Small electronics and appliance plants still drive screws, place parts and dispense grease by hand on power-supply boards and similar small assemblies. Their benches have no room for an industrial robot. They need a desktop parallel link robot with four axes: three to place the tool and one to turn it.

An operator loads work by hand from the front and runs the machine from a touch panel and a stop box beside it. After a stop the tool must not sag, yet a trapped hand must be freed by moving the tool by hand while the stop is latched. The plant is dry and indoors, and the buyer fences the cell. An existing controller cabinet supplies the machine.

The maker is a small machine-building shop. A dozen machines cannot pay for moulds or dies, and one or two fitters build each machine.

| Item | Target or limit |
|---|---|
| Volume | 12 a year |
| Tool and load together | 0.5 kg |
| Working zone | at least 250 mm across, 65 mm high |
| Tool rotation | at least 150° each way |
| Hop of 110 mm with half a turn of the tool | 0.8 s or less |
| Repeatability | 0.1 mm or better |
| Tool face | ISO 9409-1-31.5-4-M5 |
| Workpiece | board 128 mm square, holes on a 120 mm square; its carrier lifts out and returns to the same place |
| Frame on the bench, without cables | at most 620 mm across, 850 mm high |
| Mass without controller | at most 40 kg |
| Supply | 48 V, motors of 200 W in all; 24 V for controls |
| Parts and labour, without controller | about €9,000 |

The designer's answer:

**What the arms have to carry**

The load is small, so the moving parts matter as much as the payload. I allow 0.5 kg for tool and load, 0.35 kg for the platform, 0.25 kg for half the forearms and 0.1 kg for half the shaft that turns the tool. That is 1.2 kg, or 12 N. If one upper arm of 155 mm carried all of it, its shoulder would need 12 × 0.155 = 1.9 N m, and a little more for the arm itself. The hop asks for little: 110 mm in 0.8 s, speeding up and then slowing down, peaks at 0.28 m/s and 0.7 m/s². Precision will size the shoulders more than strength does.

**Three arms inside a small hexagon**

Three shoulders stand 90 mm from the centre and 581 mm above the work plate. Each has a 155 mm arm, then a pair of 392 mm rods, 48 mm apart, to a platform whose wrists lie 45 mm from its axis. Shorter rods would be lighter. With 340 mm rods and the same shoulders, though, the arm farthest from the platform would hang at 85° at the low edge of a 250 mm zone, only 37° short of lying in line with its rods. With 392 mm rods, a zone 280 mm across and 75 mm high takes each arm from 8° above level to 65° below. I allow 10° up and 68° down.

The frame is a hexagon of 275 mm sides. The elbows point at three of its corners, and posts fill the other three. Six posts would be stiffer, but one would stand in the loading opening. With three, two neighbouring sides form one opening at the front. Diagonal braces make up for the missing posts: six under the top beams and four at the bottom of the closed sides.

The posts are 658 mm long. With 568 mm, the tool face in the full-width zone would be only 17 to 92 mm above the plate, and a board on the carrier would leave at most 64 mm under it, less the tool's length. The other 90 mm make room for a tool of up to 89 mm.

A welded steel frame would need machining after welding, on a bigger machine than this shop should pay for. Sawn 30 mm aluminium profile with bought brackets needs none. The work plate is 10 mm aluminium and the top plate 12 mm, together about 11.7 kg (196,000 mm² × 22 mm × 2.7 g/cm³). In steel the pair would weigh 34 kg and, with the other 21 kg, break the mass limit. All holes in the top plate that place a drive or a post are opened in one set-up, so the three shoulders agree without adjustment.

**Shoulders without backlash**

The 200 W allowed for motors gives four of 50 W. A planetary gear is the cheap choice, but 3 arc minutes of play at 155 mm is 0.14 mm at the elbow, already over the repeatability target. I take a strain wave gear of 50 to 1. The motor gives (0.16 − 0.01) × 50 × 0.75 = 5.6 N m, so the gear's rated 5.4 N m sets the limit, with 18 N m at peak. At 3000 rpm the arm turns at 360°/s, which moves the elbow at nearly 1 m/s.

A boxed gear with its own crossed roller bearing would save work. The cost aim decides against it: I buy the bare gear set and build it into a turned housing with two ordinary 25 × 37 × 7 bearings, 19 mm apart. At peak torque the elbow pushes with 18 / 0.155 = 116 N. Its plane lies 26.5 mm in front of the first bearing, which therefore carries 116 × 45.5 / 19 = 278 N. Where the rods lean 21° sideways, the elbow also pushes with 45 N along the shaft; at the end of the arm that adds 45 × 155 / 19 = 367 N at right angles, 460 N together. At the low rim the rods also pull along the arm, which brings it to about 560 N. A spacer ground to each pair takes out the play. Lip seals close both ends of the gear chamber, so grease cannot reach the brake.

All three shoulder motors have spring-applied brakes, so the tool is to stay up when a stop cuts the power. Each must hold about 2 / 50 = 0.04 N m at its motor; the model gives no brake torque yet, so the order must. A two-pole button at the back of the hood frees them from a 24 V feed that the stop does not cut. One welded pole frees nothing. The platform must be held before the button is pressed. An operator with one hand caught cannot do both, so a guarded two-pole foot pedal, on the floor at the front, works in parallel with the button. The free hand then holds about 12 N, and a little more for the arms; but lifting also turns three gears and motors backwards, and whether one hand can do both with 0.5 kg on the platform must be tested.

**Rods that must not spin**

Each rod is a 10 mm aluminium tube with 1 mm wall, bonded to turned inserts in a jig that sets its length. This needs no tooling beyond the jig. At the rim a rod leans sideways by asin(140 / 392) = 21°, and the lined rod ends allow 35°. A rod between two balls can spin about itself, so two light ties join each pair on pins in plastic bushes.

**Turning the tool from above**

The simple place for the fourth motor is the platform. With its gearhead it weighs 0.6 kg, more than the payload, and its cables would flex at every move. I put it on the top plate and turn the tool through a ball spline and two universal joints. The lower joint comes to 500 mm from the upper one at the low rim, and to 350 mm with all arms raised. The telescope covers 342 to 509 mm. It tilts 19° at most in the full-width zone. Motor axis and spindle are parallel, and the two middle yokes are pinned in one plane, so their speed errors cancel. The drive gives 0.16 × 4 × 0.9 = 0.58 N m.

**Cables and the bench**

No cable runs on a moving link. The shoulder motors' leads rise through the top plate to a junction board under a sheet-steel hood, and two trunks leave at the back. These have 17 and 19 pins, so they cannot be swapped. The pedal's lead enters beside them, through a bush that takes any pull, and ends on the release button's terminals. The workpiece sits on a length of finned stock that drops over two dowels, one in a hole and one in a slot. Its middle is 47 mm from the centre; at 57 mm, one of the board's holes would lie 142 mm out, 2 mm outside the zone. Sheet parts and the two large plates are laser-cut; the rest, apart from the circuit board, is sawn, turned, milled or bought.

**Building it**

The base ring, work plate, posts and lower braces come first. Shoulders, telescope and forearms are built onto the top plate, and this head is lowered onto the posts' dowels. The beams slide in from outside, followed by upper braces, wiring, hood and guards. A 4 mm gauge pin through reamed holes zeroes each axis, now and after any lost count.

**Check against the brief**

- Volume: met in kind; no piece needs a mould or die of its own.
- Payload: met at the shoulders by calculation, about 2 N m against 5.4 N m rated; the whole path is to be tested.
- Zone: width met, 280 mm. Height met with tools of 80 to 89 mm: the tool face rises to 182 mm above the plate at full width and a board's top lies at 28 mm, so the longest tool keeps 182 − 28 − 89 = 65 mm over the board. Shorter tools need extensions.
- Rotation: met, 180° each way.
- Hop: to be tested. It needs 450°/s at the tool, and 720°/s is available.
- Repeatability: to be tested, and with it the frame's stiffness on its long posts.
- Tool face: met, four M5 threads on a 31.5 mm circle, with the 40 mm pilot, 20 mm recess and 5 mm pin hole.
- Workpiece: met. The carrier takes the 120 mm hole square and returns to its dowels with 0.05 mm of play, how closely in use is to be tested; the farthest of the four holes lies 131 mm from the centre, 9 mm inside the zone.
- Size: met, 556 mm across the guard plates' corners and 845 mm high.
- Mass: estimated at 33 kg, to be weighed.
- Supply: met, four motors of 50 W at 48 V.
- Stop and hand release: provided, with the pedal for an operator who is alone; whether one free hand can hold and lift the platform is to be tested on the first machine.
- Cost: not costed; parts and hours must be priced against the €9,000 before release. Stock profile, bare gear sets, ordinary bearings and the absence of tooling serve it.

Some weak spots stay open. Tools must reach 80 to 89 mm below the flange: a shorter one needs an extension, which counts in the 0.5 kg, and a longer one loses height over the board. The buyer has yet to be asked whether the plant's tools fit. The elbows meet the frame at 14° above level (with upper braces of 215 mm instead of 205, they would meet the brace connectors at 12°); a rubber buffer meets the arm at about 10°. A full-speed crash into it may put some 45 N m on the gear, above its momentary 35, and the same load passes the arm's four M4 screws and single dowel. Gear, joint and zero must be checked afterwards. That doesn't settle it: a softer buffer, or a lower speed near the arm's upper end, must first bring the load under 35 N m. No fixed stop protects the lower end: all three arms together bring an 89 mm tool to the plate at 41°, and with a bare flange they pull the telescope to its end at 45°, so the controller must guard the zone, also in jog. It can't while the brakes are freed by hand, so a fixed lower stop has to be designed too.

**One free hand, long posts**

Two tests on the first machine hold up its release. One hand must hold and lift the freed platform, with 0.5 kg on it, while a foot keeps the pedal down; the force this takes must be worked out beforehand, from the weight, the back-driving torque that the gears' maker gives, and the drag of seals and motors. And the frame must prove stiff enough on its 658 mm posts.

design.py (build123d, millimetres) builds the pieces and their assembly, and ends with product, the parts list, where each made piece names the folder of its shop programs. Its other words: bodies: what moves as one, the first standing still; joins: how the copies of a body hold; joints: a tree, each at 0 in the pose drawn; stops: copies that meet at the end of a range; loops: pins that close a linkage; couples: gears, screws, belts and cables; cables: drawn only; order: each copy with the way it comes from, and how far; show: about six seconds of the product at work; beside: lies by the product; yearly: how many are made in a year; spec: the ratings, loads, sizes and flows of such a product; drives: what moves each axis; tools: tool points with their payload; unit: two parts of one bought reducer or screw. Part 1 of 4:

FILE: design.py
"""Desktop four-axis delta robot in its braced hexagonal frame, with touch panel, stop box, release pedal and work fixture."""
import math

from build123d import *


SIN45, COS30, TAN30 = math.sqrt(0.5), math.cos(math.radians(30)), math.tan(math.radians(30))
PITCH = {3: 0.5, 4: 0.7, 5: 0.8, 6: 1, 8: 1.25}
TAP_DRILL = {3: 2.5, 4: 3.3, 5: 4.2, 6: 5, 8: 6.8}
CLEAR = {3: 3.4, 4: 4.5, 5: 5.5, 6: 6.6}
COUNTERBORE = {3: 6, 4: 8, 6: 11}
COUNTERSINK = 2.24  # times the thread, ISO 10642
LEAD, EASE = 0.5, 0.3  # lead-in chamfers of bores, pilots and shaft ends; the smaller for short ones
PILOT_PLAY, CLOSE_PLAY = 0.03, 0.01  # off pilots and spigots; the smaller where a gear, a universal joint or the tool is centred
GLUE_PLAY = 0.15  # more than a drawn tube strays
BEARING_TIGHT, DOWEL_TIGHT = 0.01, 0.02  # a bearing's outer ring (seat K7) and a dowel; shoulders, rings and blind holes keep what is pressed in
MAIN_PRELOAD, SPINDLE_PRELOAD = 0.13, 0.08  # a pair of bearings stands back to back: its inner spacer is ground to suit, about so much shorter than the outer
ZERO_PIN_D = 4  # a gauge pin through two reamed holes holds an axis while its encoder is zeroed

# ---- Axes
AZIMUTHS = (240, 0, 120)  # J1, J2, J3
SHOULDER_R, SHOULDER_Z = 90, 624
ARM_L, ROD_L, ROD_GAP, WRIST_R = 155, 392, 48, 45
ARM_RANGE, BALL_TILT, J4_RANGE = (-10, 68), 35, 180  # arms from level, down positive
PLATFORM_AT = (20, -70, 266)
TOOL_L = 89  # the longest that leaves 65 over a board; one under 80 is set on an extension

# ---- Frame
SIDE, PROFILE, PROFILE_R = 275, 30, 2
APOTHEM = SIDE * COS30
FOOT_D, FOOT_H = 20, 3
WORK_T, TOP_T, FRAME_H = 10, 12, 710
RAIL_TOP = FOOT_H + PROFILE
WORK_TOP, TOP = RAIL_TOP + WORK_T, FOOT_H + FRAME_H
CEILING = TOP - TOP_T
BEAM_LOW, POST_L = CEILING - PROFILE, CEILING - WORK_TOP
POST_AZIMUTHS, POST_FACE = (60, 180, 300), 115  # the slotted faces, from the middle of a side
SIDES = {270: 1, 210: -1, 330: -1, 30: 1, 90: -1, 150: 1}  # outward azimuth: the end at which its post stands
OPEN_SIDES, CLOSED_SIDES = (270, 210), (330, 30, 90, 150)
SLOT_W, SLOT_LIP, SLOT_ROOM, SLOT_WALL, SLOT_FLOOR, SLOT_DEEP = 8, 2, 16.5, 4.5, 7.5, 9  # 30 series, slot 8
CORE_D, CORNER_HOLE_D, CORNER_HOLE_GAP = 6.8, 4, 23
POST_VOID_D, POST_VOID_AT = 11, 10
POST_PIN_D, POST_PIN_L, POST_PIN_AT = 5, 16, 32.5  # from the frame's corner
UPPER_BRACE_L, LOWER_BRACE_L, DOWEL_D, DOWEL_L, DOWEL_AT = 205, 225, 10, 28, 14
NODE_LEG, NODE_WALL, NODE_W, NODE_H, NODE_ROOM, NODE_SEAT, NODE_GROOVE, BRACE_OFFSET = 22, 7, 58, 25, 13.5, 18, 2.5, 2
NODE_FLOOR, NODE_ACCESS = 3, 11
PEG_D, PEG_TIGHT, PEG_AT, CAP_T, CAP_H = 3, 0.08, (24, 3), 2, 27
GUSSET_L, GUSSET_W, GUSSET_T, GUSSET_WEB, GUSSET_WALL, GUSSET_HOLE, GUSSET_PORT = 50, 25, 9, 31, 4.5, 41, 12
UPPER_NODE, LOWER_NODE = ((length + 2 * NODE_LEG) * SIN45 for length in (UPPER_BRACE_L, LOWER_BRACE_L))  # from the inner corner, between the post's face and the beam or work plate
TOP_SCREW_AT, PLATE_CORNER_R = 90, 3
GUARD_L, GUARD_H, GUARD_T, GUARD_GAP, GUARD_SCREW_AT = 265, 130, 3, 3, 87
EYE_R, EYE_AZIMUTHS, EYE_SHIM_T, EYE_SHANK = 182, (150, 330), 1.6, 15

# ---- Hood, and what it covers
SHEET_T, BEND_R = 1.5, 1.5
HOOD_APOTHEM, HOOD_H, HOOD_FOOT_T, HOOD_FOOT_OUT, HOOD_FOOT_IN, HOOD_SCREW_R = 130, 132, 3, 147, 127, 159
HOOD_WALL_H = HOOD_H - HOOD_FOOT_T - SHEET_T
SOCKET_AZIMUTH, SOCKET_ASIDE, NOTCH_W, NOTCH_H, FOOT_GAP = 30, 16, 96, 80, 108
BRACKET_FACE, BRACKET_W, BRACKET_H, BRACKET_FOOT, BRACKET_SCREW = 127, 104, 90, 28, (18, 38)
SOCKET_D, SOCKET_GAP, SOCKET_Z = 20, 48, 52
RELEASE_D, RELEASE_HEAD, RELEASE_THREAD, RELEASE_DEEP, RELEASE_Z = 19, (22, 2), 16, 30, 20  # the button that frees the brakes, under the sockets
RELEASE_CAP, RELEASE_PROUD, RELEASE_TRAVEL, RELEASE_TABS, RELEASE_TAB, RELEASE_NUT = (14.5, 2.8), 0.3, 2.5, (9.5, 7), (0.5, 2.8, 7), (22, 3)
PEDAL_LEAD_D, PEDAL_HOLE, PEDAL_BUSH_AT = 5, 12.7, (-34, 20)  # the pedal's lead enters beside the button
LEAD_HOLE_D, LEAD_HOLE_AT = 20, (70, -75)
LEADS = {"Motor": (5, 4), "Encoder": (4, -4)}  # diameter, place in the bush
TRUNKS = {"Power": 17, "Signal": 19}  # pins: neither plug fits the other's socket
EARTH_AT = (-40, 85)
BOARD_L, BOARD_W, BOARD_T, BOARD_AT, BOARD_HOLES, PILLAR_H = 130, 68, 1.6, (-12, -82), (120, 58), 10
BOARD_SOCKETS = {  # kind: length, width, height, places on the board
    "Motor": (12.6, 7.4, 10, [(-46, 22), (26, 22), (2, 22), (-22, 22)]),
    "Encoder": (17.4, 5.8, 7, [(-46, 5), (26, 5), (2, 5), (-22, 5)]),
    "Power": (27.6, 7.4, 10, [(46, -8)]),
    "Signal": (24.6, 7.4, 10, [(36, -24)]),
    "Release": (15.8, 8.5, 11, [(52, 16)])}
PLUG_H = 9  # above its socket
CELL_AT, CELL_PEG, CELL_PEG_D = (-34, -13), (23.24, -6), 2.64  # holder of the encoders' AA cell
RELEASE_PINS, VH_PITCH, VH_HOLE = 4, 3.96, 1.7  # the release header is a JST VH

# ---- Shoulder drive; stations run along its axis from the middle of the arm
ARM_T, ARM_HUB_R, ARM_TIP_R = 16, 20, 9
ARM_POCKET, ARM_RIM, ARM_WEB, ARM_ZERO_AT = (36, 135), 3.5, 10, 30  # pocket on the drive's side
ARM_PCD, ARM_SEAT, ARM_SPIGOT, ARM_SPIGOT_L, ARM_PIN_D, ARM_PIN_L = 20, 4.5, 10, 4, 3, 10
MOUNT_AT, MOUNT_T, MOUNT_W, MOUNT_LOW, MOUNT_CORNER = 24, 16, 72, 32, 5
MOUNT_SCREW_AT, MOUNT_PIN_AT, MOUNT_PIN_D, MOUNT_PIN_L, MOUNT_THREAD, MOUNT_SEAT = 26, 12, 4, 16, 13, 6.5
MOUNT_PIN_DEPTH, ARM_PIN_DEPTH, POST_PIN_DEPTH = (length / 2 + 1 for length in (MOUNT_PIN_L, ARM_PIN_L, POST_PIN_L))
HOUSING_AT = MOUNT_AT + MOUNT_T
HOUSING_D, HOUSING_L, HOUSING_FLANGE, HOUSING_FLANGE_D, HOUSING_FLANGE_T, HOUSING_PCD = 56, 36, 60, 80, 8, 70
NOSE_D, NOSE_L, NOSE_BORE, CUP_ROOM = 44, 22, 31, 38.2
MAIN_BEARING, SEAL, SPACER_L, SPACER_BORE, INNER_SPACER_D = (25, 37, 7), (28, 35, 4), 12, 33, 28
BEARING_AT, RING_D, RING_PITCH, RING_CORE, RING_L, RING_NOSE = 23, 38, 0.75, 37.2, 5, 1  # the threaded ring clamps the outer rings
RING_RELIEF_D, RING_RELIEF_W, KEY_SLOT = 38.4, 1.5, (3, 1.5)
SHAFT_NUT_D, SHAFT_NUT_L, SHAFT_PITCH, SHAFT_RUN_OUT = 31, 4.5, 1, 1.5  # the nut clamps the inner rings
RING_AT = BEARING_AT + 2 * MAIN_BEARING[2] + SPACER_L
SHAFT_NUT_AT, BOSS_AT = RING_AT - MAIN_PRELOAD / 2, RING_AT + RING_L + 0.5
SHAFT_FLANGE_D, SHAFT_FLANGE_T, SHAFT_THREAD, DISC_D, DISC_T, DISC_STEP, DISC_HOLE = 36, 8, 10, 28, 2.5, 1, 4.3
GEAR_RATIO, GEAR_D, GEAR_W, GEAR_PCD, GEAR_PITCH_D, GEAR_SCREWS, GEAR_THREAD = 50, 50, 6, 44, 35.6, 6, 7.5  # strain wave set 14
CUP_L, CUP_BOSS, CUP_BOSS_T, CUP_BORE, CUP_PCD, WAVE_HUB, WAVE_HUB_H = 18.5, 23, 3, 11, 17, 14.6, 4
CUP_SCREW, CUP_THREAD, CUP_PIN_D, CUP_PIN_L, CUP_PIN_PCD, CUP_PIN_OUT = 4, 8, 3, 8, 18.5, 2.8  # the boss takes six M4, and two dowels that end just under the clamp disc
CUP_PIN_DEPTH = CUP_PIN_L - CUP_PIN_OUT + 1
GREASE_GRAMS = 5.5  # in each gear
WAVE_NECK, WAVE_COLLAR, OLDHAM_T, OLDHAM_KEY, OLDHAM_FLOAT = 9, (11, 1), 3, (3, 1), 0.4  # the wave generator's Oldham coupling
GEAR_AT = BOSS_AT + CUP_L
ADAPTER_W, ADAPTER_R, ADAPTER_T, ADAPTER_SKIRT, ADAPTER_BORE, ADAPTER_SEAT, ADAPTER_HOLES = 56, 4, 13, 2.7, 36, 5, 46
ADAPTER_RELIEF = 1  # room for the flexspline's rim, whose teeth the wave generator pushes outward
MOTOR_PLATE_T, MOTOR_PLATE_SPIGOT, MOTOR_SCREW_SEAT = 6, 2, 3.2
INPUT_SEAL, SEAL_FLOOR, SEAL_BOSS_D, SEAL_LEAD = (8, 24, 7), 2.5, 32, 1  # DIN 3760 A in an H8 seat of the motor plate, its lip toward the gear
SEAL_BOSS_H = INPUT_SEAL[2] + SEAL_LEAD - SEAL_FLOOR
MOTOR_PLATE_AT = GEAR_AT + GEAR_W + ADAPTER_T
MOTOR_AT = MOTOR_PLATE_AT + MOTOR_PLATE_T
MOTOR_W, MOTOR_PILOT, MOTOR_HOLES, MOTOR_SHAFT = 42, 22, 31, 6  # NEMA 17 face
MOTOR_TIP, MOTOR_TIP_THREAD, MOTOR_FLAT = GEAR_AT + 0.2 - MOTOR_AT, 7, 0.5  # the shaft ends just inside the wave generator
STATOR_L, BRAKE_L, ENCODER_L, ENCODER_W, OUTLET_AT, OUTLET_H, ENCODER_LABEL = 44, 45, 17, 44, 36, 6, 20
BUFFER_R, BUFFER_POST, BUFFER_NUT_H, BUFFER_D, BUFFER_H, BUFFER_STUD = 208, 30, 3.2, 15, 10, 10  # set to meet the arm just past its upper limit
BUFFER_SET = 0.5  # screwed out so far, and locked by its nut: it stops the arm before the elbow reaches the braces' connectors
BUFFER_AT = BUFFER_POST + BUFFER_NUT_H + BUFFER_SET

# ---- Forearms
ELBOW_D, ELBOW_GROOVE, BALL_D, BALL_L, BALL_NECK, EYE_D, EYE_W, STUD_L = 10, 8, 12, 20, 5.8, 18, 5, 36
CROSS_L, BALL_THREAD = ROD_GAP - BALL_L, 12
ROD_D, ROD_WALL, INSERT_AT, INSERT_L, INSERT_SPIGOT, INSERT_THREAD = 10, 1, 26, 28, 15, 12
INSERT_FLATS, GLUE_GAP = (8, 6), 0.5  # the gap lets the jig set the rod's length
GLUE_HOLE_D, GLUE_HOLE_AT = 2, 6
TUBE_AT = INSERT_AT + INSERT_L + GLUE_GAP
TUBE_L = ROD_L - 2 * TUBE_AT
TIE_AT, TIE_W, TIE_T, TIE_SCREW_GAP, TIE_SPACER_D, TIE_PIN_D, TIE_STUB_D, TIE_PIN_PLAY = 102, 10, 2, 22, 6, 3, 2.5, 0.05
BUSH_D, BUSH_L, BUSH_FLANGE_D, BUSH_FLANGE_T, TIE_PLAY = 4.5, 5, 7.5, 0.75, 0.2
TIE_GAP = ROD_D + 2 * BUSH_FLANGE_T + TIE_PLAY

# ---- Platform and J4
BLOCK_H, BLOCK_L, DISH_H, DISH_R, CROTCH_R, HUB_D, HUB_LOW = 14, 12, 8, 33, 13, 36, -17
SPINDLE_BEARING, SPINDLE_GAP, LIP_BORE, LIP_T = (10, 22, 6), 6, 19.5, 1.5
COVER_T, COVER_PCD, COVER_THREAD, COVER_NIP = 3, 29, 6, 0.3  # the upper outer ring stands proud, so the cover clamps it
SEAT_LOW = HUB_LOW + LIP_T
SEAT_HIGH = SEAT_LOW + 2 * SPINDLE_BEARING[2] + SPINDLE_GAP
FLANGE_D, FLANGE_T, FLANGE_DROP, FLANGE_HUB, FLANGE_HUB_H = 45, 7, 33, 20, 8
TOOL_PCD, TOOL_PILOT, TOOL_PILOT_H, TOOL_RECESS, TOOL_RECESS_H, TOOL_PIN = 31.5, 40, 4, 20, 4.2, 5  # ISO 9409-1-31.5-4-M5: pilot h8, recess and pin hole H7
J4_ZERO_AT, J4_ZERO_AZIMUTH, J4_ZERO_DEPTH = 14.5, 300, 6
SPINDLE_SHOULDER, SPINDLE_SPACER_L, SPINDLE_NUT_H, SPINDLE_PITCH = 13, 1, 5, 0.75
SPINDLE_NUT_AT = SEAT_HIGH - SPINDLE_PRELOAD / 2 + SPINDLE_SPACER_L
YOKE_D, YOKE_L, YOKE_HUB_L, YOKE_SEAT, YOKE_BORES, JOINT_BEND = 14, 17, 9, 8.5, (8, 6), 40
PIN_D, PIN_WALL, YOKE_PIN_AT, PLUG_PIN_AT, HOLDER_PIN_AT, HOLDER_PIN_L = 2, 0.4, 12.5, 6, 3, 4  # spring pins ISO 8752, driven flush
WASHER_D, WASHER_T = 9, 0.8  # ISO 7093 M3
LOWER_JOINT_AT, UPPER_JOINT_Z = SPINDLE_NUT_AT + SPINDLE_NUT_H + YOKE_L, 688
SHAFT_TUBE_D, SHAFT_TUBE_WALL, SHAFT_TUBE_L, PLUG_COLLAR, PLUG_SPIGOT = 14, 1, 186, 1, 12
HOLDER_D, HOLDER_L, HOLDER_SOCKET = 18, 30, 8
SPLINE_D, SPLINE_L, SPLINE_NUT_D, SPLINE_NUT_L, SPLINE_FLANGE_D, SPLINE_FLANGE_T, SPLINE_PCD = 6, 300, 12, 25, 30, 5, 22
SPLINE_SCREW_ANGLE = 30  # to both sides of the ball tracks, so that the nut only bolts on in phase
SHAFT_TUBE_AT = YOKE_L + PLUG_COLLAR
HOLDER_AT = SHAFT_TUBE_AT + SHAFT_TUBE_L - HOLDER_SOCKET
J4_MOUNT_D, J4_MOUNT_T, J4_SPIGOT, J4_SPIGOT_L, J4_MOUNT_PCD = 78, 6, 50, 4, 66
J4_RATIO, GEARHEAD_D, GEARHEAD_L, GEARHEAD_PILOT, GEARHEAD_PCD = 4, 36, 40, 22, 28

# ---- Touch panel, stop box, fixture
STAND_AT, STAND_TURN, STAND_W, STAND_DEEP, STAND_APRON, STAND_SLOPE, STAND_FOOT = (241, -478), -12, 200, 165, 25, 32, 16
STAND_NOTCH, STAND_FOOT_HOLES, STAND_FOOT_HOLE_AT = (80, 15), (14, 155), 10
STAND_SIN, STAND_COS = math.sin(math.radians(STAND_SLOPE)), math.cos(math.radians(STAND_SLOPE))
STAND_BEND = BEND_R + SHEET_T
STAND_RUN = (2.5, (STAND_DEEP - STAND_BEND * STAND_SIN) / STAND_COS)  # the side bends, up the slope
PANEL_AT, PANEL_FACE, PANEL_T, SCREEN = 120, (160, 122), 16, (118, 88)
PANEL_SEAM_AT, NAME_PLATE, NAME_PLATE_AT, SEAM, SCREEN_BEVEL = 5, (36, 8), -52, 0.5, 1.2
PANEL_CUT, PANEL_HOLES, PANEL_BACK = (130, 92), (144, 106), 24
STOP_AT, STOP_TURN, STOP_BOX, STOP_LID, STOP_LUG, STOP_LUG_GAP = (-293, -84), -30, (47, 62, 45), 7, (9, 6, 3), 22
PEDAL_AT, PEDAL, PEDAL_WALL, PEDAL_BASE, PEDAL_BACK, PEDAL_TREAD = (-120, -390), (150, 210, 140), 4, 12, 12, (90, 110, 16)
FIXTURE_AT, FIXTURE_TURN, FIXTURE, FIXTURE_TOP, FIN_PITCH, FIN_GAP, FIN_GAPS = (12, -45), -31, (150, 140, 20), 5, 10, 6.5, 13
FIXTURE_HOLES, WORK_PILLAR_H, WORK_BOARD = 120, 6, 128
FIXTURE_PIN_D, FIXTURE_PIN_L, FIXTURE_PIN_PLAY = 4, 12, 0.05  # the fixture drops over two dowels, so that taught points hold
FIXTURE_SLOT = 0.5  # the second dowel's hole is so much longer toward the first, and only keeps the fixture from turning
FIXTURE_WALL, FIXTURE_PIN_DEPTH = (FIXTURE[1] - FIN_PITCH * (FIN_GAPS - 1) - FIN_GAP) / 2, FIXTURE_PIN_L / 2 + 1

JIG_POINT = 118  # of the drill press's drills
LOW, HIGH = (Align.CENTER, Align.CENTER, Align.MIN), (Align.CENTER, Align.CENTER, Align.MAX)
FLIP = Rot(180, 0, 0)


# ---- Sketches and features that several pieces share
def half_section(points):
    """Half of a turned piece, as (diameter, z)."""
    with BuildSketch(Plane.XZ) as half:
        Polygon(*[(d / 2, z) for d, z in points], align=None)
    return half.sketch


def bent_strip(plane, points):
    """The edge of a bent sheet, along its middle line."""
    with BuildSketch(plane) as strip:
        with BuildLine():
            FilletPolyline(*points, radius=BEND_R + SHEET_T / 2)
        trace(line_width=SHEET_T)
    return strip.sketch


def drilled(d, depth, angle=140):
    """A blind hole down from each location, with the drill's point."""
    point = d / 2 / math.tan(math.radians(angle / 2))
    add(Solid.revolve(half_section([(0, 0), (d, 0), (d, -depth), (0, -depth - point)]).face(), 360, Axis.Z), mode=Mode.SUBTRACT)


def cross_holes(d, *heights):
    """Right through, along y."""
    with Locations(*[Pos(0, 0, z) * Rot(90, 0, 0) for z in heights]):
        Hole(d / 2)


def drill_depth(thread, depth):
    return depth + 2 * PITCH[thread]


def tapped(thread, depth):
    """A blind tapped hole down from each location."""
    Cylinder(thread / 2, depth, align=HIGH, mode=Mode.SUBTRACT)
    drilled(TAP_DRILL[thread], drill_depth(thread, depth))


def ring(count, pcd, start=0):
    return [(pcd / 2 * math.cos(math.radians(start + 360 * k / count)), pcd / 2 * math.sin(math.radians(start + 360 * k / count))) for k in range(count)]


def corners(length, width=None):
    return [(x * length / 2, y * (width or length) / 2) for x, y in ((1, 1), (-1, 1), (-1, -1), (1, -1))]


def turned_by(azimuth, x, y):
    c, s = math.cos(math.radians(azimuth)), math.sin(math.radians(azimuth))
    return (x * c - y * s, x * s + y * c)


def at_height(points, z):
    return [(x, y, z) for x, y in points]


# ---- Frame pieces
def slot_outline():
    half = [(1, SLOT_W / 2), (-SLOT_LIP, SLOT_W / 2), (-SLOT_LIP, SLOT_ROOM / 2), (-SLOT_WALL, SLOT_ROOM / 2), (-SLOT_DEEP, SLOT_FLOOR / 2)]
    return half + [(x, -y) for x, y in reversed(half)]


def profile_section():
    with BuildSketch() as section:
        RectangleRounded(PROFILE, PROFILE, PROFILE_R)
        with PolarLocations(PROFILE / 2, 4):
            Polygon(*slot_outline(), align=None, mode=Mode.SUBTRACT)
        Circle(CORE_D / 2, mode=Mode.SUBTRACT)
        with Locations(*corners(CORNER_HOLE_GAP)):
            Circle(CORNER_HOLE_D / 2, mode=Mode.SUBTRACT)
    return section.sketch


def post_section():
    """The profile maker's stock 60 degree corner section, bought by the metre; the frame's corner is its origin."""
    face = SIDE / 2 - POST_FACE
    with BuildSketch() as section:
        Polygon((0, 0), turned_by(30, 0, face), turned_by(30, -PROFILE, face), turned_by(-30, -PROFILE, -face), turned_by(-30, 0, -face), align=None)
        fillet(section.vertices().sort_by(Axis.X)[-1], PLATE_CORNER_R)
        fillet([section.vertices().sort_by(Axis.Y)[k] for k in (0, -1)], PROFILE_R)
        with Locations(*[Rot(0, 0, 30 * side) * Pos(-PROFILE / 2, face * side) * Rot(0, 0, 90 * side) for side in (1, -1)]):
            Polygon(*slot_outline(), align=None, mode=Mode.SUBTRACT)
        with Locations((-POST_VOID_AT, 0)):
            Circle(POST_VOID_D / 2, mode=Mode.SUBTRACT)
    return section.sketch


RAIL_MIDDLE = (APOTHEM - PROFILE / 2) * TAN30  # half its length, on the centre line


def make_base_rail():
    with BuildPart() as rail:
        extrude(profile_section(), amount=SIDE / 2, both=True)
        for end in (1, -1):
            split(bisect_by=Plane(origin=(0, 0, end * RAIL_MIDDLE), z_dir=(-0.5, 0, end * COS30)), keep=Keep.BOTTOM)
    return rail.part


def make_top_beam():
    with BuildPart() as beam:
        extrude(profile_section(), amount=POST_FACE, both=True)
    return beam.part


POST_ENDS = [Pos(-POST_PIN_AT, 0, 0) * FLIP, Pos(-POST_PIN_AT, 0, POST_L)]
POST_PINS = [turned_by(a, SIDE - POST_PIN_AT, 0) for a in POST_AZIMUTHS]


def make_post():
    with BuildPart() as post:
        extrude(post_section(), amount=POST_L, dir=(0, 0, 1))
        with Locations(*POST_ENDS):
            drilled(POST_PIN_D - DOWEL_TIGHT, POST_PIN_DEPTH, JIG_POINT)
    return post.part


def brace(length):
    with BuildPart() as bar:
        extrude(profile_section(), amount=length / 2, both=True)
        with Locations(*[Pos(0, 0, end * (length / 2 - DOWEL_AT)) * Rot(90, 0, 0) for end in (1, -1)]):
            Hole(DOWEL_D / 2)
    return bar.part


def make_upper_brace():
    return brace(UPPER_BRACE_L)


def make_lower_brace():
    return brace(LOWER_BRACE_L)


NODE_FACE = Rot(0, 45, 0) * Pos(BRACE_OFFSET, 0, NODE_LEG)  # where the brace's end sits on the connector
PEGS = [(side * PEG_AT[0], PEG_AT[1]) for side in (1, -1)]  # of the caps


def node_outline(height):
    tip = NODE_LEG / SIN45
    half = [(NODE_W / 2, 0), (NODE_W / 2, tip - NODE_W / 2), (tip - height, height)]
    return half + [(-x, z) for x, z in reversed(half)]


def connector_section():
    inner = (NODE_LEG - NODE_WALL) / SIN45
    with BuildSketch(Plane.XZ) as section:
        Polygon(*node_outline(NODE_H), align=None)
        Polygon(*[(side * (inner - z), z) for side, z in ((1, NODE_FLOOR), (1, NODE_ROOM), (-1, NODE_ROOM), (-1, NODE_FLOOR))], align=None, mode=Mode.SUBTRACT)
        with Locations(*[Rot(0, 0, -45 * side) * Pos(BRACE_OFFSET * side, NODE_LEG) for side in (1, -1)]):
            Rectangle(SLOT_W, 2 * NODE_GROOVE, mode=Mode.SUBTRACT)
    return section.sketch


def make_brace_connector():
    with BuildPart() as node:
        extrude(connector_section(), amount=PROFILE / 2, both=True)
        with Locations((0, 0, NODE_H)):
            CounterBoreHole(CLEAR[6] / 2, COUNTERBORE[6] / 2, NODE_H - NODE_SEAT)
        with Locations(NODE_FACE):
            Cylinder(CLEAR[6] / 2, NODE_WALL, align=HIGH, mode=Mode.SUBTRACT)
        with Locations(NODE_FACE * Pos(0, 0, -NODE_WALL)):
            Cylinder(NODE_ACCESS / 2, NODE_LEG, align=HIGH, mode=Mode.SUBTRACT)  # the brace's screw goes in through the floor
        with Locations(*[Pos(x, 0, z) * Rot(90, 0, 0) for x, z in PEGS]):
            Hole(PEG_D / 2)
    return node.part


def gusset_section():
    inner = GUSSET_WEB + GUSSET_T - GUSSET_WALL - 4 / SIN45
    with BuildSketch(Plane.XZ) as section:
        Polygon((0, 0), (GUSSET_L, 0), (GUSSET_L, GUSSET_T), (GUSSET_WEB, GUSSET_T), (GUSSET_T, GUSSET_WEB), (GUSSET_T, GUSSET_L), (0, GUSSET_L), align=None)
        Polygon((GUSSET_WALL, GUSSET_WALL), (inner, GUSSET_WALL), (GUSSET_WALL, inner), align=None, mode=Mode.SUBTRACT)
        with Locations((GUSSET_PORT / 2, GUSSET_PORT / 2)):
            Rectangle(GUSSET_PORT, 3, rotation=45)
        with Locations((GUSSET_PORT, GUSSET_PORT)):  # the screw port of a side cover
            Circle(3.8)
            Circle(1.7, mode=Mode.SUBTRACT)
    return section.sketch


GUSSET_SEATS = [Pos(GUSSET_HOLE, 0, 0), Pos(0, 0, GUSSET_HOLE) * Rot(0, 90, 0)]


def make_gusset():
    with BuildPart() as gusset:
        extrude(gusset_section(), amount=GUSSET_W / 2, both=True)
        with Locations(*GUSSET_SEATS):
            Hole(CLEAR[6] / 2)
    return gusset.part


def on_side(azimuth, along):
    """A point on a side's centre line; along runs toward its post."""
    return turned_by(azimuth, APOTHEM - PROFILE / 2, SIDES[azimuth] * along)


def plate_outline():
    with BuildSketch() as outline:
        RegularPolygon(SIDE, 6)
        fillet(outline.vertices(), PLATE_CORNER_R)
    return outline.sketch


WORK_PLATE_HOLES = [on_side(a, POST_FACE - GUSSET_HOLE) for a in SIDES] + [on_side(a, POST_FACE - LOWER_NODE) for a in CLOSED_SIDES]
WORK_PLATE_SINKS = [on_side(a, POST_FACE - LOWER_NODE) for a in OPEN_SIDES]
FIXTURE_PINS = ring(2, FIXTURE[1] - FIXTURE_WALL, 90)
WORK_PLATE_PINS = [(FIXTURE_AT[0] + x, FIXTURE_AT[1] + y) for pin in FIXTURE_PINS for x, y in [turned_by(FIXTURE_TURN, *pin)]]
POST_PIN_MOUTH = POST_PIN_D + 4 * LEAD


def make_work_plate():
    with BuildPart() as plate:
        extrude(plate_outline(), amount=WORK_T)
        with Locations(*WORK_PLATE_HOLES):
            Hole(CLEAR[6] / 2)
        with Locations(*at_height(WORK_PLATE_SINKS, WORK_T)):
            CounterSinkHole(CLEAR[6] / 2, 3 * COUNTERSINK, counter_sink_angle=90)
        with Locations(*at_height(POST_PINS, WORK_T)):
            CounterSinkHole(POST_PIN_D / 2, POST_PIN_MOUTH / 2, counter_sink_angle=90)
        with Locations(*at_height(WORK_PLATE_PINS, WORK_T)):
            drilled(FIXTURE_PIN_D - DOWEL_TIGHT, FIXTURE_PIN_DEPTH, JIG_POINT)
    return plate.part


# Holes of the top plate
BEAM_SCREWS = [on_side(a, end * TOP_SCREW_AT) for a in SIDES for end in (1, -1)]
MOUNT_SCREWS, MOUNT_PINS = ([turned_by(a, SHOULDER_R + end * x, -MOUNT_AT - MOUNT_T / 2) for a in AZIMUTHS for end in (1, -1)] for x in (MOUNT_SCREW_AT, MOUNT_PIN_AT))
LEAD_HOLES = [turned_by(a, *LEAD_HOLE_AT) for a in AZIMUTHS]
BUFFERS = [turned_by(a, BUFFER_R, 0) for a in AZIMUTHS]
EYES = [turned_by(a, EYE_R, 0) for a in EYE_AZIMUTHS]
HOOD_SCREWS = ring(6, 2 * HOOD_SCREW_R)
PILLARS = [(BOARD_AT[0] + x, BOARD_AT[1] + y) for x, y in corners(*BOARD_HOLES)]
BRACKET_SCREWS = [turned_by(SOCKET_AZIMUTH, BRACKET_FACE - BRACKET_SCREW[0], SOCKET_ASIDE + end * BRACKET_SCREW[1]) for end in (1, -1)]
TOP_PLATE_THREADS = {3: HOOD_SCREWS + PILLARS, 4: BUFFERS + BRACKET_SCREWS + [EARTH_AT], 5: ring(4, J4_MOUNT_PCD, 45), 8: EYES}


def make_top_plate():
    with BuildPart() as plate:
        extrude(plate_outline(), amount=TOP_T)
        with Locations((0, 0, TOP_T)):
            CounterSinkHole(J4_SPIGOT / 2, J4_SPIGOT / 2 + LEAD, counter_sink_angle=90)
        with Locations(*at_height(BEAM_SCREWS, TOP_T)):
            CounterSinkHole(CLEAR[6] / 2, 3 * COUNTERSINK, counter_sink_angle=90)
        with Locations(*at_height(MOUNT_SCREWS, TOP_T)):
            CounterBoreHole(CLEAR[6] / 2, COUNTERBORE[6] / 2, MOUNT_SEAT)
        with Locations(*[Pos(p) * FLIP for p in POST_PINS]):
            CounterSinkHole(POST_PIN_D / 2, POST_PIN_MOUTH / 2, counter_sink_angle=90)
        for d, points in [(MOUNT_PIN_D, MOUNT_PINS), (LEAD_HOLE_D, LEAD_HOLES), *TOP_PLATE_THREADS.items()]:
            with Locations(*points):
                Hole(d / 2)
    return plate.part


GUARD_HOLES = [(end * GUARD_SCREW_AT, GUARD_H / 2 - TOP_T - PROFILE / 2) for end in (1, -1)]


def make_guard_plate():
    with BuildPart() as guard:
        with BuildSketch():
            RectangleRounded(GUARD_L, GUARD_H, 1.5)
            with Locations(*GUARD_HOLES):
                Circle(CLEAR[4] / 2, mode=Mode.SUBTRACT)
        extrude(amount=GUARD_T)
    return guard.part


# ---- Hood
HOOD_FACET = (HOOD_APOTHEM - SHEET_T) * TAN30  # half a facet, inside


def hood_wall_line():
    """Three facets, the middle one facing +y; the two halves meet corner to corner."""
    middle = HOOD_APOTHEM - SHEET_T / 2
    return [turned_by(30, middle, -HOOD_FACET), (middle * TAN30, middle), (-middle * TAN30, middle), turned_by(150, middle, HOOD_FACET)]


def make_hood_front():
    with BuildPart() as wall:
        extrude(bent_strip(Plane.XY, hood_wall_line()), amount=HOOD_WALL_H, dir=(0, 0, 1))
    return wall.part


def make_hood_back():
    with BuildPart() as wall:
        extrude(bent_strip(Plane.XY, hood_wall_line()), amount=HOOD_WALL_H, dir=(0, 0, 1))
        with Locations(Rot(0, 0, SOCKET_AZIMUTH) * Pos(HOOD_APOTHEM, SOCKET_ASIDE)):
            Box(4 * SHEET_T, NOTCH_W, NOTCH_H, align=LOW, mode=Mode.SUBTRACT)
    return wall.part


def make_hood_roof():
    with BuildPart() as roof:
        with BuildSketch() as outline:
            RegularPolygon(HOOD_APOTHEM, 6, major_radius=False)
            fillet(outline.vertices(), BEND_R + SHEET_T)
        extrude(amount=SHEET_T)
    return roof.part


def hood_foot_outline():
    with BuildSketch() as outline:
        RegularPolygon(HOOD_FOOT_OUT, 6, major_radius=False)
        RegularPolygon(HOOD_FOOT_IN, 6, major_radius=False, mode=Mode.SUBTRACT)
        fillet(outline.vertices(), PLATE_CORNER_R)
        with Locations(Rot(0, 0, SOCKET_AZIMUTH) * Pos(HOOD_FOOT_OUT, SOCKET_ASIDE)):
            Rectangle(HOOD_FOOT_OUT / 2, FOOT_GAP, mode=Mode.SUBTRACT)
    return outline.sketch


def make_hood_foot():
    with BuildPart() as foot:
        extrude(hood_foot_outline(), amount=HOOD_FOOT_T)
        with Locations(*at_height(HOOD_SCREWS, HOOD_FOOT_T)):
            CounterSinkHole(CLEAR[3] / 2, 1.5 * COUNTERSINK, counter_sink_angle=90)
    return foot.part


SOCKET_SEATS = [Pos(0, end * SOCKET_GAP / 2, SOCKET_Z) * Rot(0, 90, 0) for end in (-1, 1)]
RELEASE_SEAT = Pos(0, 0, RELEASE_Z) * Rot(0, 90, 0)
PEDAL_SEAT = Pos(0, *PEDAL_BUSH_AT) * Rot(0, 90, 0)
SOCKET_HOLE, RELEASE_HOLE = SOCKET_D + 0.4, RELEASE_D + 0.4


def make_socket_bracket():
    with BuildPart() as bracket:
        extrude(bent_strip(Plane.XZ, [(-BRACKET_FOOT, SHEET_T / 2), (-SHEET_T / 2, SHEET_T / 2), (-SHEET_T / 2, BRACKET_H)]), amount=BRACKET_W / 2, both=True)
        with Locations(*SOCKET_SEATS):
            Hole(SOCKET_HOLE / 2)
        with Locations(RELEASE_SEAT):
            Hole(RELEASE_HOLE / 2)
        with Locations(PEDAL_SEAT):
            Hole(PEDAL_HOLE / 2)
        with Locations(*[(-BRACKET_SCREW[0], end * BRACKET_SCREW[1]) for end in (1, -1)]):
            Hole(CLEAR[4] / 2)
    return bracket.part


def make_junction_board():
    with BuildPart() as board:
        with BuildSketch():
            Rectangle(BOARD_L, BOARD_W)
            with Locations(*corners(*BOARD_HOLES)):
                Circle(1.6, mode=Mode.SUBTRACT)
            with Locations(*[Pos(CELL_AT) * Rot(0, 0, a) * Pos(CELL_PEG) for a in (0, 180)]):
                Circle(CELL_PEG_D / 2, mode=Mode.SUBTRACT)
            with Locations(*BOARD_SOCKETS["Release"][-1]), GridLocations(VH_PITCH, 0, RELEASE_PINS, 1):
                Circle(VH_HOLE / 2, mode=Mode.SUBTRACT)
        extrude(amount=BOARD_T)
    return board.part


# ---- Shoulder drive
MOUNT_HIGH = CEILING - SHOULDER_Z


def drive_bracket_outline():
    with BuildSketch() as outline:
        with Locations((0, -MOUNT_LOW)):
            Rectangle(MOUNT_W, MOUNT_LOW + MOUNT_HIGH, align=(Align.CENTER, Align.MIN))
        chamfer(outline.vertices().group_by(Axis.Y)[0], MOUNT_CORNER)
    return outline.sketch


def make_drive_bracket():
    edge = lambda x: [Pos(end * x, MOUNT_HIGH, MOUNT_T / 2) * Rot(-90, 0, 0) for end in (1, -1)]
    with BuildPart() as bracket:
        extrude(drive_bracket_outline(), amount=MOUNT_T)
        with Locations((0, 0, MOUNT_T)):
            CounterSinkHole(NOSE_D / 2, NOSE_D / 2 + LEAD, counter_sink_angle=90)
        with Locations(*ring(4, HOUSING_PCD, 45)):
            Hole(5 / 2)
        with Locations((ARM_ZERO_AT, 0)):
            Hole(ZERO_PIN_D / 2)  # in line with the arm's when that is level
        with Locations(*edge(MOUNT_SCREW_AT)):
            tapped(6, MOUNT_THREAD)
        with Locations(*edge(MOUNT_PIN_AT)):
            drilled(MOUNT_PIN_D - DOWEL_TIGHT, MOUNT_PIN_DEPTH)
    return bracket.part


RING_THREAD = (RING_AT + RING_NOSE - HOUSING_AT, BOSS_AT - HOUSING_AT)
RING_RELIEF_AT = RING_THREAD[0] - RING_RELIEF_W


def housing_profiles():
    """Nose, body and bore, from the face that seats on the bracket."""
    nose, bearing, gear, seat = NOSE_D - PILOT_PLAY, BEARING_AT - HOUSING_AT, GEAR_AT - HOUSING_AT, MAIN_BEARING[1] - BEARING_TIGHT
    return ([(nose - 2 * LEAD, -NOSE_L), (nose, LEAD - NOSE_L), (nose, 0), (HOUSING_FLANGE_D, 0)],
            [(HOUSING_FLANGE_D, HOUSING_FLANGE_T), (HOUSING_D, HOUSING_FLANGE_T), (HOUSING_D, HOUSING_L - LEAD), (HOUSING_D - 2 * LEAD, HOUSING_L)],
            [(GEAR_D + 2 * LEAD, HOUSING_L), (GEAR_D, HOUSING_L - LEAD), (GEAR_D, gear), (CUP_ROOM, gear), (CUP_ROOM, RING_THREAD[1]), (RING_CORE, RING_THREAD[1] - LEAD),
             (RING_CORE, RING_RELIEF_AT), (seat, RING_RELIEF_AT - LEAD), (seat, bearing),
             (SEAL[1] + LEAD, bearing), (SEAL[1], bearing - LEAD), (SEAL[1], bearing - SEAL[2]), (NOSE_BORE, bearing - SEAL[2]), (NOSE_BORE, -NOSE_L)])


def make_gear_housing():
    with BuildPart() as housing:
        revolve(half_section(sum(housing_profiles(), [])), Axis.Z)
        Box(HOUSING_FLANGE, HOUSING_FLANGE, 2 * HOUSING_L, mode=Mode.INTERSECT)
        with Locations((0, 0, RING_RELIEF_AT)):
            Cylinder(RING_D / 2, RING_THREAD[1] - RING_RELIEF_AT, align=LOW, mode=Mode.SUBTRACT)  # thread M38 x 0.75
            Cylinder(RING_RELIEF_D / 2, RING_RELIEF_W, align=LOW, mode=Mode.SUBTRACT)
        with Locations(*ring(4, HOUSING_PCD, 45)):
            Hole(CLEAR[5] / 2)
        with Locations(*at_height(ring(GEAR_SCREWS, GEAR_PCD), GEAR_AT - HOUSING_AT)):
            tapped(3, GEAR_THREAD)
    return housing.part


SHAFT_END = BOSS_AT - ARM_T / 2
NUT_THREAD = (SHAFT_NUT_AT - SHAFT_RUN_OUT - ARM_T / 2, SHAFT_NUT_AT + SHAFT_NUT_L - ARM_T / 2)  # M25 x 1
# The main bearings are 6805 C3, with 13 to 28 um of radial clearance. Their inner rings slide on the journal (g5), and the nut, at 20 N m, holds each by 800 N of friction
JOURNAL_D, CUP_SPIGOT_D, SHAFT_SHOULDER = MAIN_BEARING[0] - CLOSE_PLAY, CUP_BORE - CLOSE_PLAY, BEARING_AT + MAIN_PRELOAD / 2 - ARM_T / 2


def output_shaft_profiles():
    """The arm's side and the gear's side, from the face that the arm seats on."""
    pilot, tip = ARM_SPIGOT - PILOT_PLAY, SHAFT_END + CUP_BOSS_T + DISC_T - LEAD  # the spigot ends below the screws' heads
    return ([(pilot - 2 * LEAD, -ARM_SPIGOT_L), (pilot, LEAD - ARM_SPIGOT_L), (pilot, 0), (SHAFT_FLANGE_D, 0)],
            [(SHAFT_FLANGE_D, SHAFT_FLANGE_T), (SEAL[0], SHAFT_FLANGE_T), (SEAL[0], SHAFT_SHOULDER - 0.8), (SEAL[0] - 0.6, SHAFT_SHOULDER), (JOURNAL_D, SHAFT_SHOULDER),
             (JOURNAL_D, NUT_THREAD[1] - LEAD), (JOURNAL_D - 2 * LEAD, NUT_THREAD[1]), (CUP_BOSS, NUT_THREAD[1]), (CUP_BOSS, SHAFT_END),
             (CUP_SPIGOT_D, SHAFT_END), (CUP_SPIGOT_D, tip - LEAD), (CUP_SPIGOT_D - 2 * LEAD, tip)])


def solid_profile(points):
    return [(0, points[0][1]), *points, (0, points[-1][1])]


ARM_SCREWS, ARM_PIN_AT = ring(4, ARM_PCD, 45), (-ARM_PCD / 2, 0)
# The flexspline's screws, class 12.9 at 4.5 N m, press with 5.6 kN each and hold 28 N m on a greasy face, against a peak of 18.
# The dowels keep the axis's zero in a crash: the gear's momentary 35 N m is 1.9 kN on each, and one shears at 6.3.
CUP_SCREWS, CUP_PINS = ring(GEAR_SCREWS, CUP_PCD), ring(2, CUP_PIN_PCD, 90)


def make_output_shaft():
    with BuildPart() as shaft:
        revolve(half_section(solid_profile(sum(output_shaft_profiles(), []))), Axis.Z)
        with Locations(*at_height(CUP_SCREWS, SHAFT_END)):
            tapped(CUP_SCREW, CUP_THREAD)
        with Locations(*at_height(CUP_PINS, SHAFT_END)):
            drilled(CUP_PIN_D - DOWEL_TIGHT, CUP_PIN_DEPTH)
        with Locations(*[Pos(p) * FLIP for p in ARM_SCREWS]):
            tapped(4, SHAFT_THREAD)
        with Locations(Pos(ARM_PIN_AT) * FLIP):
            drilled(ARM_PIN_D - DOWEL_TIGHT, ARM_PIN_DEPTH)
    return shaft.part


def sleeve(bore, outside, length):
    with BuildPart() as part:
        Cylinder(outside / 2, length, align=LOW)
        Hole(bore / 2)
    return part.part


SPACER_D, INNER_SPACER_BORE = MAIN_BEARING[1] - 0.1, MAIN_BEARING[0] + 0.1


def make_bearing_spacer():
    return sleeve(SPACER_BORE, SPACER_D, SPACER_L)


def make_inner_spacer():
    """The pair is first clamped in its housing without this spacer, and the inner rings are squeezed with 150 N; it is ground to the gap between them, 0.08 to 0.15 under the outer.
    The shaft slides in and changes nothing of that."""
    return sleeve(INNER_SPACER_BORE, INNER_SPACER_D, SPACER_L - MAIN_PRELOAD)


def slotted_ring(profile, bore):
    """A round nut; the pins of a tube key enter two slots in its top."""
    with BuildPart() as nut:
        revolve(half_section(solid_profile(profile)), Axis.Z)
        Hole(bore / 2)
        with Locations((0, 0, profile[-1][1])):
            Box(2 * profile[-1][0], *KEY_SLOT, align=HIGH, mode=Mode.SUBTRACT)
    return nut.part


RING_PROFILE = [(SPACER_D, 0), (SPACER_D, RING_NOSE - LEAD), (RING_D, RING_NOSE), (RING_D, RING_L - LEAD), (RING_D - 2 * LEAD, RING_L)]
SHAFT_NUT_PROFILE = [(INNER_SPACER_D, 0), (INNER_SPACER_D, LEAD), (SHAFT_NUT_D, LEAD), (SHAFT_NUT_D, SHAFT_NUT_L)]


def make_retaining_ring():
    return slotted_ring(RING_PROFILE, SPACER_BORE)


def make_shaft_nut():
    """Its nose bears on the inner ring alone."""
    return slotted_ring(SHAFT_NUT_PROFILE, MAIN_BEARING[0])


DISC_PROFILE = [(DISC_D, 0), (DISC_D, DISC_T - DISC_STEP), (CUP_BOSS, DISC_T - DISC_STEP), (CUP_BOSS, DISC_T)]


def make_clamp_disc():
    """Its narrow side bears on the flexspline's boss and leaves the diaphragm free; it shuts the dowels in."""
    with BuildPart() as disc:
        revolve(half_section(solid_profile(DISC_PROFILE)), Axis.Z)
        Hole(CUP_BORE / 2)
        with Locations(*CUP_SCREWS):
            Hole(DISC_HOLE / 2)
    return disc.part


def adapter_outline():
    with BuildSketch() as outline:
        RectangleRounded(ADAPTER_W, ADAPTER_W, ADAPTER_R)
    return outline.sketch


def make_gear_adapter():
    with BuildPart() as adapter:
        extrude(adapter_outline(), amount=ADAPTER_T)
        extrude(adapter_outline(), amount=-ADAPTER_SKIRT)
        Cylinder(GEAR_D / 2, ADAPTER_SKIRT, align=HIGH, mode=Mode.SUBTRACT)
        Cylinder(CUP_ROOM / 2, ADAPTER_RELIEF, align=LOW, mode=Mode.SUBTRACT)
        with Locations((0, 0, ADAPTER_T)):
            CounterSinkHole(ADAPTER_BORE / 2, ADAPTER_BORE / 2 + EASE, counter_sink_angle=90)
        with Locations(*at_height(ring(GEAR_SCREWS, GEAR_PCD), ADAPTER_T)):
            CounterBoreHole(CLEAR[3] / 2, COUNTERBORE[3] / 2, ADAPTER_SEAT)
        with Locations(*corners(ADAPTER_HOLES)):
            Hole(4 / 2)
    return adapter.part


def motor_plate_profiles():
    """The seal's boss with the spigot, and the seal's seat."""
    spigot, seat = ADAPTER_BORE - CLOSE_PLAY, INPUT_SEAL[1]
    return ([(SEAL_BOSS_D - 2 * EASE, -SEAL_BOSS_H), (SEAL_BOSS_D, EASE - SEAL_BOSS_H), (SEAL_BOSS_D, -MOTOR_PLATE_SPIGOT),
             (spigot - 2 * EASE, -MOTOR_PLATE_SPIGOT), (spigot, EASE - MOTOR_PLATE_SPIGOT), (spigot, 0)],
            [(seat + 2 * EASE, -SEAL_BOSS_H), (seat, SEAL_LEAD - SEAL_BOSS_H), (seat, SEAL_FLOOR)])


def make_motor_plate():
    boss, seat = motor_plate_profiles()
    with BuildPart() as plate:
        extrude(adapter_outline(), amount=MOTOR_PLATE_T)
        revolve(half_section(solid_profile(boss)), Axis.Z)
        revolve(half_section(solid_profile(seat)), Axis.Z, mode=Mode.SUBTRACT)
        with Locations((0, 0, MOTOR_PLATE_T)):
            CounterSinkHole(MOTOR_PILOT / 2, MOTOR_PILOT / 2 + EASE, counter_sink_angle=90)
        with Locations(*[Pos(p) * FLIP for p in corners(MOTOR_HOLES)]):
            CounterBoreHole(CLEAR[3] / 2, COUNTERBORE[3] / 2, MOTOR_SCREW_SEAT)
        with Locations(*corners(ADAPTER_HOLES)):
            Hole(CLEAR[4] / 2)
    return plate.part


ARM_TAPER = (ARM_HUB_R - ARM_TIP_R) / ARM_L


def arm_outline(start=0, end=ARM_L, rim=0):
    """Two circles and their tangents; with a rim, the pocket."""
    (r0, r1), c = (ARM_HUB_R - ARM_TAPER * x - rim for x in (start, end)), math.sqrt(1 - ARM_TAPER**2)
    a, b = (start + r0 * ARM_TAPER, r0 * c), (end + r1 * ARM_TAPER, r1 * c)
    with BuildSketch() as outline:
        with BuildLine():
            ThreePointArc(a, (start - r0, 0), (a[0], -a[1]))
            Line((a[0], -a[1]), (b[0], -b[1]))
            ThreePointArc((b[0], -b[1]), (end + r1, 0), b)
            Line(b, a)
        make_face()
    return outline.sketch


def arm_pocket():
    return arm_outline(ARM_POCKET[0] + ARM_HUB_R - 2 * ARM_RIM, ARM_POCKET[1], ARM_RIM)


ARM_POCKET_H = ARM_T - ARM_WEB / 2


def make_upper_arm():
    with BuildPart() as arm:
        extrude(arm_outline(), amount=ARM_T / 2, both=True)
        extrude(Pos(0, 0, ARM_T / 2) * arm_pocket(), amount=-ARM_POCKET_H, mode=Mode.SUBTRACT)
        with Locations((0, 0, ARM_T / 2), (ARM_L, 0, ARM_T / 2)):
            CounterSinkHole(ARM_SPIGOT / 2, ARM_SPIGOT / 2 + EASE, counter_sink_angle=90)
        with Locations(*[Pos(x, y, -ARM_T / 2) * FLIP for x, y in ARM_SCREWS]):
            CounterBoreHole(CLEAR[4] / 2, COUNTERBORE[4] / 2, ARM_SEAT)
        with Locations((*ARM_PIN_AT, ARM_T / 2)):
            drilled(ARM_PIN_D, ARM_PIN_DEPTH)
        with Locations((ARM_ZERO_AT, 0)):
            Hole(ZERO_PIN_D / 2)
        with Locations(Pos(ARM_L, 0, 0) * Rot(0, 90, 0)):
            Cylinder(4 / 2, ARM_TIP_R, align=LOW, mode=Mode.SUBTRACT)  # set screw of the elbow shaft
    return arm.part


# ---- Forearms
ELBOW_GROOVE_W = 4


def elbow_profile():
    d = ELBOW_D - PILOT_PLAY
    return [(d - 2 * LEAD, -CROSS_L / 2), (d, LEAD - CROSS_L / 2), (d, CROSS_L / 2 - LEAD), (d - 2 * LEAD, CROSS_L / 2)]

def make_elbow_shaft():
    with BuildPart() as shaft:
        revolve(half_section(solid_profile(elbow_profile())), Axis.Z)
        with BuildSketch():
            Circle(ELBOW_D)
            Circle(ELBOW_GROOVE / 2, mode=Mode.SUBTRACT)
        extrude(amount=ELBOW_GROOVE_W / 2, both=True, mode=Mode.SUBTRACT)
        Hole(TAP_DRILL[4] / 2)
        with Locations((0, 0, CROSS_L / 2), FLIP * Pos(0, 0, CROSS_L / 2)):
            Cylinder(4 / 2, BALL_THREAD, align=HIGH, mode=Mode.SUBTRACT)
    return shaft.part


TIE_HOLES, GLUE_HOLES = ((z, TUBE_L - z) for z in (TIE_AT - TUBE_AT, GLUE_HOLE_AT))


def make_rod_tube():
    with BuildPart() as tube:
        Cylinder(ROD_D / 2, TUBE_L, align=LOW)
        Hole(ROD_D / 2 - ROD_WALL)
        with Locations(*[Pos(0, 0, z) * Rot(0, 90, 0) for z in TIE_HOLES]):
            Hole(BUSH_D / 2)
        cross_holes(GLUE_HOLE_D, *GLUE_HOLES)
    return tube.part


def insert_profile():
    spigot, end = ROD_D - 2 * ROD_WALL - GLUE_PLAY, INSERT_L + INSERT_SPIGOT
    return [(ROD_D - 2 * LEAD, 0), (ROD_D, LEAD), (ROD_D, INSERT_L), (spigot, INSERT_L), (spigot, end - LEAD), (spigot - 2 * LEAD, end)]


def make_rod_insert():
    with BuildPart() as insert:
        revolve(half_section(solid_profile(insert_profile())), Axis.Z)
        with Locations(FLIP):
            tapped(5, INSERT_THREAD)
        with Locations(*ring(2, INSERT_FLATS[0] + ROD_D)):
            Box(ROD_D, ROD_D, INSERT_FLATS[1], align=LOW, mode=Mode.SUBTRACT)  # for a spanner
    return insert.part


def tie_outline():
    with BuildSketch() as outline:
        SlotCenterToCenter(ROD_GAP, TIE_W)
    return outline.sketch


def make_tie_strip():
    with BuildPart() as strip:
        extrude(tie_outline(), amount=TIE_T)
        with Locations(*ring(2, ROD_GAP)):
            Hole(TIE_STUB_D / 2)
        with Locations(*ring(2, TIE_SCREW_GAP)):
            Hole(CLEAR[3] / 2)
    return strip.part


def make_tie_spacer():
    return sleeve(3, TIE_SPACER_D, TIE_GAP)


def tie_pin_end(side):
    """From the tip to the shoulder."""
    stub, shoulder, tip = TIE_STUB_D + DOWEL_TIGHT, TIE_GAP / 2, TIE_GAP / 2 + TIE_T
    return [(d, side * z) for d, z in ((stub - 2 * EASE, tip), (stub, tip - EASE), (stub, shoulder), (TIE_PIN_D, shoulder))]


def make_tie_pin():
    """Its stubs are pressed into the two strips, so it turns in the bushes only."""
    with BuildPart() as pin:
        revolve(half_section(solid_profile(tie_pin_end(-1) + tie_pin_end(1)[::-1])), Axis.Z)
    return pin.part


# ---- Platform and central shaft
def platform_outline():
    with BuildSketch() as outline:
        with PolarLocations(0, 3):
            Rectangle(WRIST_R + BLOCK_L / 2, CROSS_L, align=(Align.MIN, Align.CENTER))
        fillet(outline.vertices().sort_by_distance((0, 0, 0))[:3], CROTCH_R)
    return outline.sketch


WRIST_SEATS = [Rot(0, 0, a) * Pos(WRIST_R, 0, 0) * Rot(90 * end, 0, 0) * Pos(0, 0, CROSS_L / 2) for a in AZIMUTHS for end in (1, -1)]


def dish_outline():
    """The floor of the hollow between the three wrist blocks."""
    with BuildSketch() as outline:
        RegularPolygon(DISH_R, 3, major_radius=False, rotation=60)
    return outline.sketch


SPINDLE_SEAT, HUB_HIGH = SPINDLE_BEARING[1] - BEARING_TIGHT, SEAT_HIGH - COVER_NIP
COVER_SCREWS, J4_ZERO = ring(3, COVER_PCD), turned_by(J4_ZERO_AZIMUTH, J4_ZERO_AT, 0)


def make_platform():
    with BuildPart() as platform:
        extrude(platform_outline(), amount=BLOCK_H / 2, both=True)
        extrude(Pos(0, 0, BLOCK_H / 2 - DISH_H) * dish_outline(), amount=DISH_H, taper=-45, mode=Mode.SUBTRACT)
        with Locations((0, 0, HUB_LOW)):
            Cylinder(HUB_D / 2, HUB_HIGH - HUB_LOW, align=LOW)
        with Locations((0, 0, HUB_HIGH)):
            CounterSinkHole(SPINDLE_SEAT / 2, SPINDLE_SEAT / 2 + EASE, HUB_HIGH - SEAT_LOW, 90)
        Hole(LIP_BORE / 2)
        with Locations(*at_height(COVER_SCREWS, HUB_HIGH)):
            tapped(3, COVER_THREAD)
        with Locations(Pos(*J4_ZERO, HUB_LOW) * FLIP):
            drilled(ZERO_PIN_D, J4_ZERO_DEPTH)
        with Locations(*WRIST_SEATS):
            Cylinder(4 / 2, BALL_THREAD, align=HIGH, mode=Mode.SUBTRACT)
            Cylinder(TAP_DRILL[4] / 2, CROSS_L / 2, align=HIGH, mode=Mode.SUBTRACT)
    return platform.part


def make_bearing_cover():
    with BuildPart() as cover:
        Cylinder(HUB_D / 2, COVER_T, align=LOW)
        Hole(LIP_BORE / 2)
        with Locations(*COVER_SCREWS):
            Hole(CLEAR[3] / 2)
    return cover.part


SPINDLE_TIP, SPINDLE_PIN_AT = LOWER_JOINT_AT - YOKE_SEAT, LOWER_JOINT_AT - YOKE_PIN_AT
SPINDLE_THREAD = (SPINDLE_NUT_AT - SPINDLE_SPACER_L, SPINDLE_NUT_AT + SPINDLE_NUT_H)
STUB_D = YOKE_BORES[0] - CLOSE_PLAY


def flange_profiles():
    """Recess, pilot and stem; the platform's plane is z = 0."""
    face, pilot, journal, shoulder = -FLANGE_DROP, TOOL_PILOT - CLOSE_PLAY, SPINDLE_BEARING[0], SEAT_LOW + SPINDLE_PRELOAD / 2
    rim, back = face + TOOL_PILOT_H, face + FLANGE_T
    return ([(TOOL_RECESS, face + TOOL_RECESS_H), (TOOL_RECESS, face + LEAD), (TOOL_RECESS + 2 * LEAD, face)],
            [(pilot - 2 * LEAD, face), (pilot, face + LEAD), (pilot, rim), (FLANGE_D, rim)],
            [(FLANGE_D, back - LEAD), (FLANGE_D - 2 * LEAD, back), (FLANGE_HUB, back), (FLANGE_HUB, back + FLANGE_HUB_H), (SPINDLE_SHOULDER, back + FLANGE_HUB_H),
             (SPINDLE_SHOULDER, shoulder), (journal, shoulder), (journal, SPINDLE_THREAD[1] - LEAD), (journal - 2 * LEAD, SPINDLE_THREAD[1]), (STUB_D, SPINDLE_THREAD[1]),
             (STUB_D, SPINDLE_TIP - LEAD), (STUB_D - 2 * LEAD, SPINDLE_TIP)])


def make_tool_flange():
    with BuildPart() as flange:
        revolve(half_section(solid_profile(sum(flange_profiles(), []))), Axis.Z)
        with Locations(*ring(4, TOOL_PCD, 45)):
            Hole(5 / 2)
        with Locations((TOOL_PCD / 2, 0)):
            Hole(TOOL_PIN / 2)
        with Locations((-J4_ZERO_AT, 0)):
            Hole(ZERO_PIN_D / 2)
        cross_holes(PIN_D, SPINDLE_PIN_AT)
    return flange.part


SPINDLE_SPACER_BORE, SPINDLE_SPACER_D = SPINDLE_BEARING[0] + 0.1, SPINDLE_BEARING[1] - 0.1


def make_spindle_outer_spacer():
    return sleeve(LIP_BORE, SPINDLE_SPACER_D, SPINDLE_GAP)


def make_spindle_inner_spacer():
    """Ground for a preload of 40 N."""
    return sleeve(SPINDLE_SPACER_BORE, SPINDLE_SHOULDER, SPINDLE_GAP - SPINDLE_PRELOAD)


def make_spindle_spacer():
    """It keeps the nut's corners off the bearing's seal."""
    return sleeve(SPINDLE_SPACER_BORE, SPINDLE_SHOULDER, SPINDLE_SPACER_L)


# From yoke to yoke all pins of the central shaft lie in one plane with the ears, which keeps the two joints in phase
PLUG_PINS = (YOKE_PIN_AT, SHAFT_TUBE_AT + PLUG_PIN_AT)


def plug_profile():
    """From the centre of the lower universal joint."""
    spigot, end = SHAFT_TUBE_D - 2 * SHAFT_TUBE_WALL - GLUE_PLAY, SHAFT_TUBE_AT + PLUG_SPIGOT
    return [(STUB_D - 2 * LEAD, YOKE_SEAT), (STUB_D, YOKE_SEAT + LEAD), (STUB_D, YOKE_L), (SHAFT_TUBE_D, YOKE_L), (SHAFT_TUBE_D, SHAFT_TUBE_AT), (spigot, SHAFT_TUBE_AT), (spigot, end - LEAD), (spigot - 2 * LEAD, end)]


def make_tube_plug():
    with BuildPart() as plug:
        revolve(half_section(solid_profile(plug_profile())), Axis.Z)
        cross_holes(PIN_D, *PLUG_PINS)
    return plug.part


VENT_D, VENT_AT = 2, 20
NUT_ROOM_D, NUT_ROOM_L = SPLINE_NUT_D + 0.3, HOLDER_SOCKET + SPLINE_NUT_L - HOLDER_L + LEAD
TUBE_PIN_AT = SHAFT_TUBE_L - HOLDER_SOCKET + HOLDER_PIN_AT
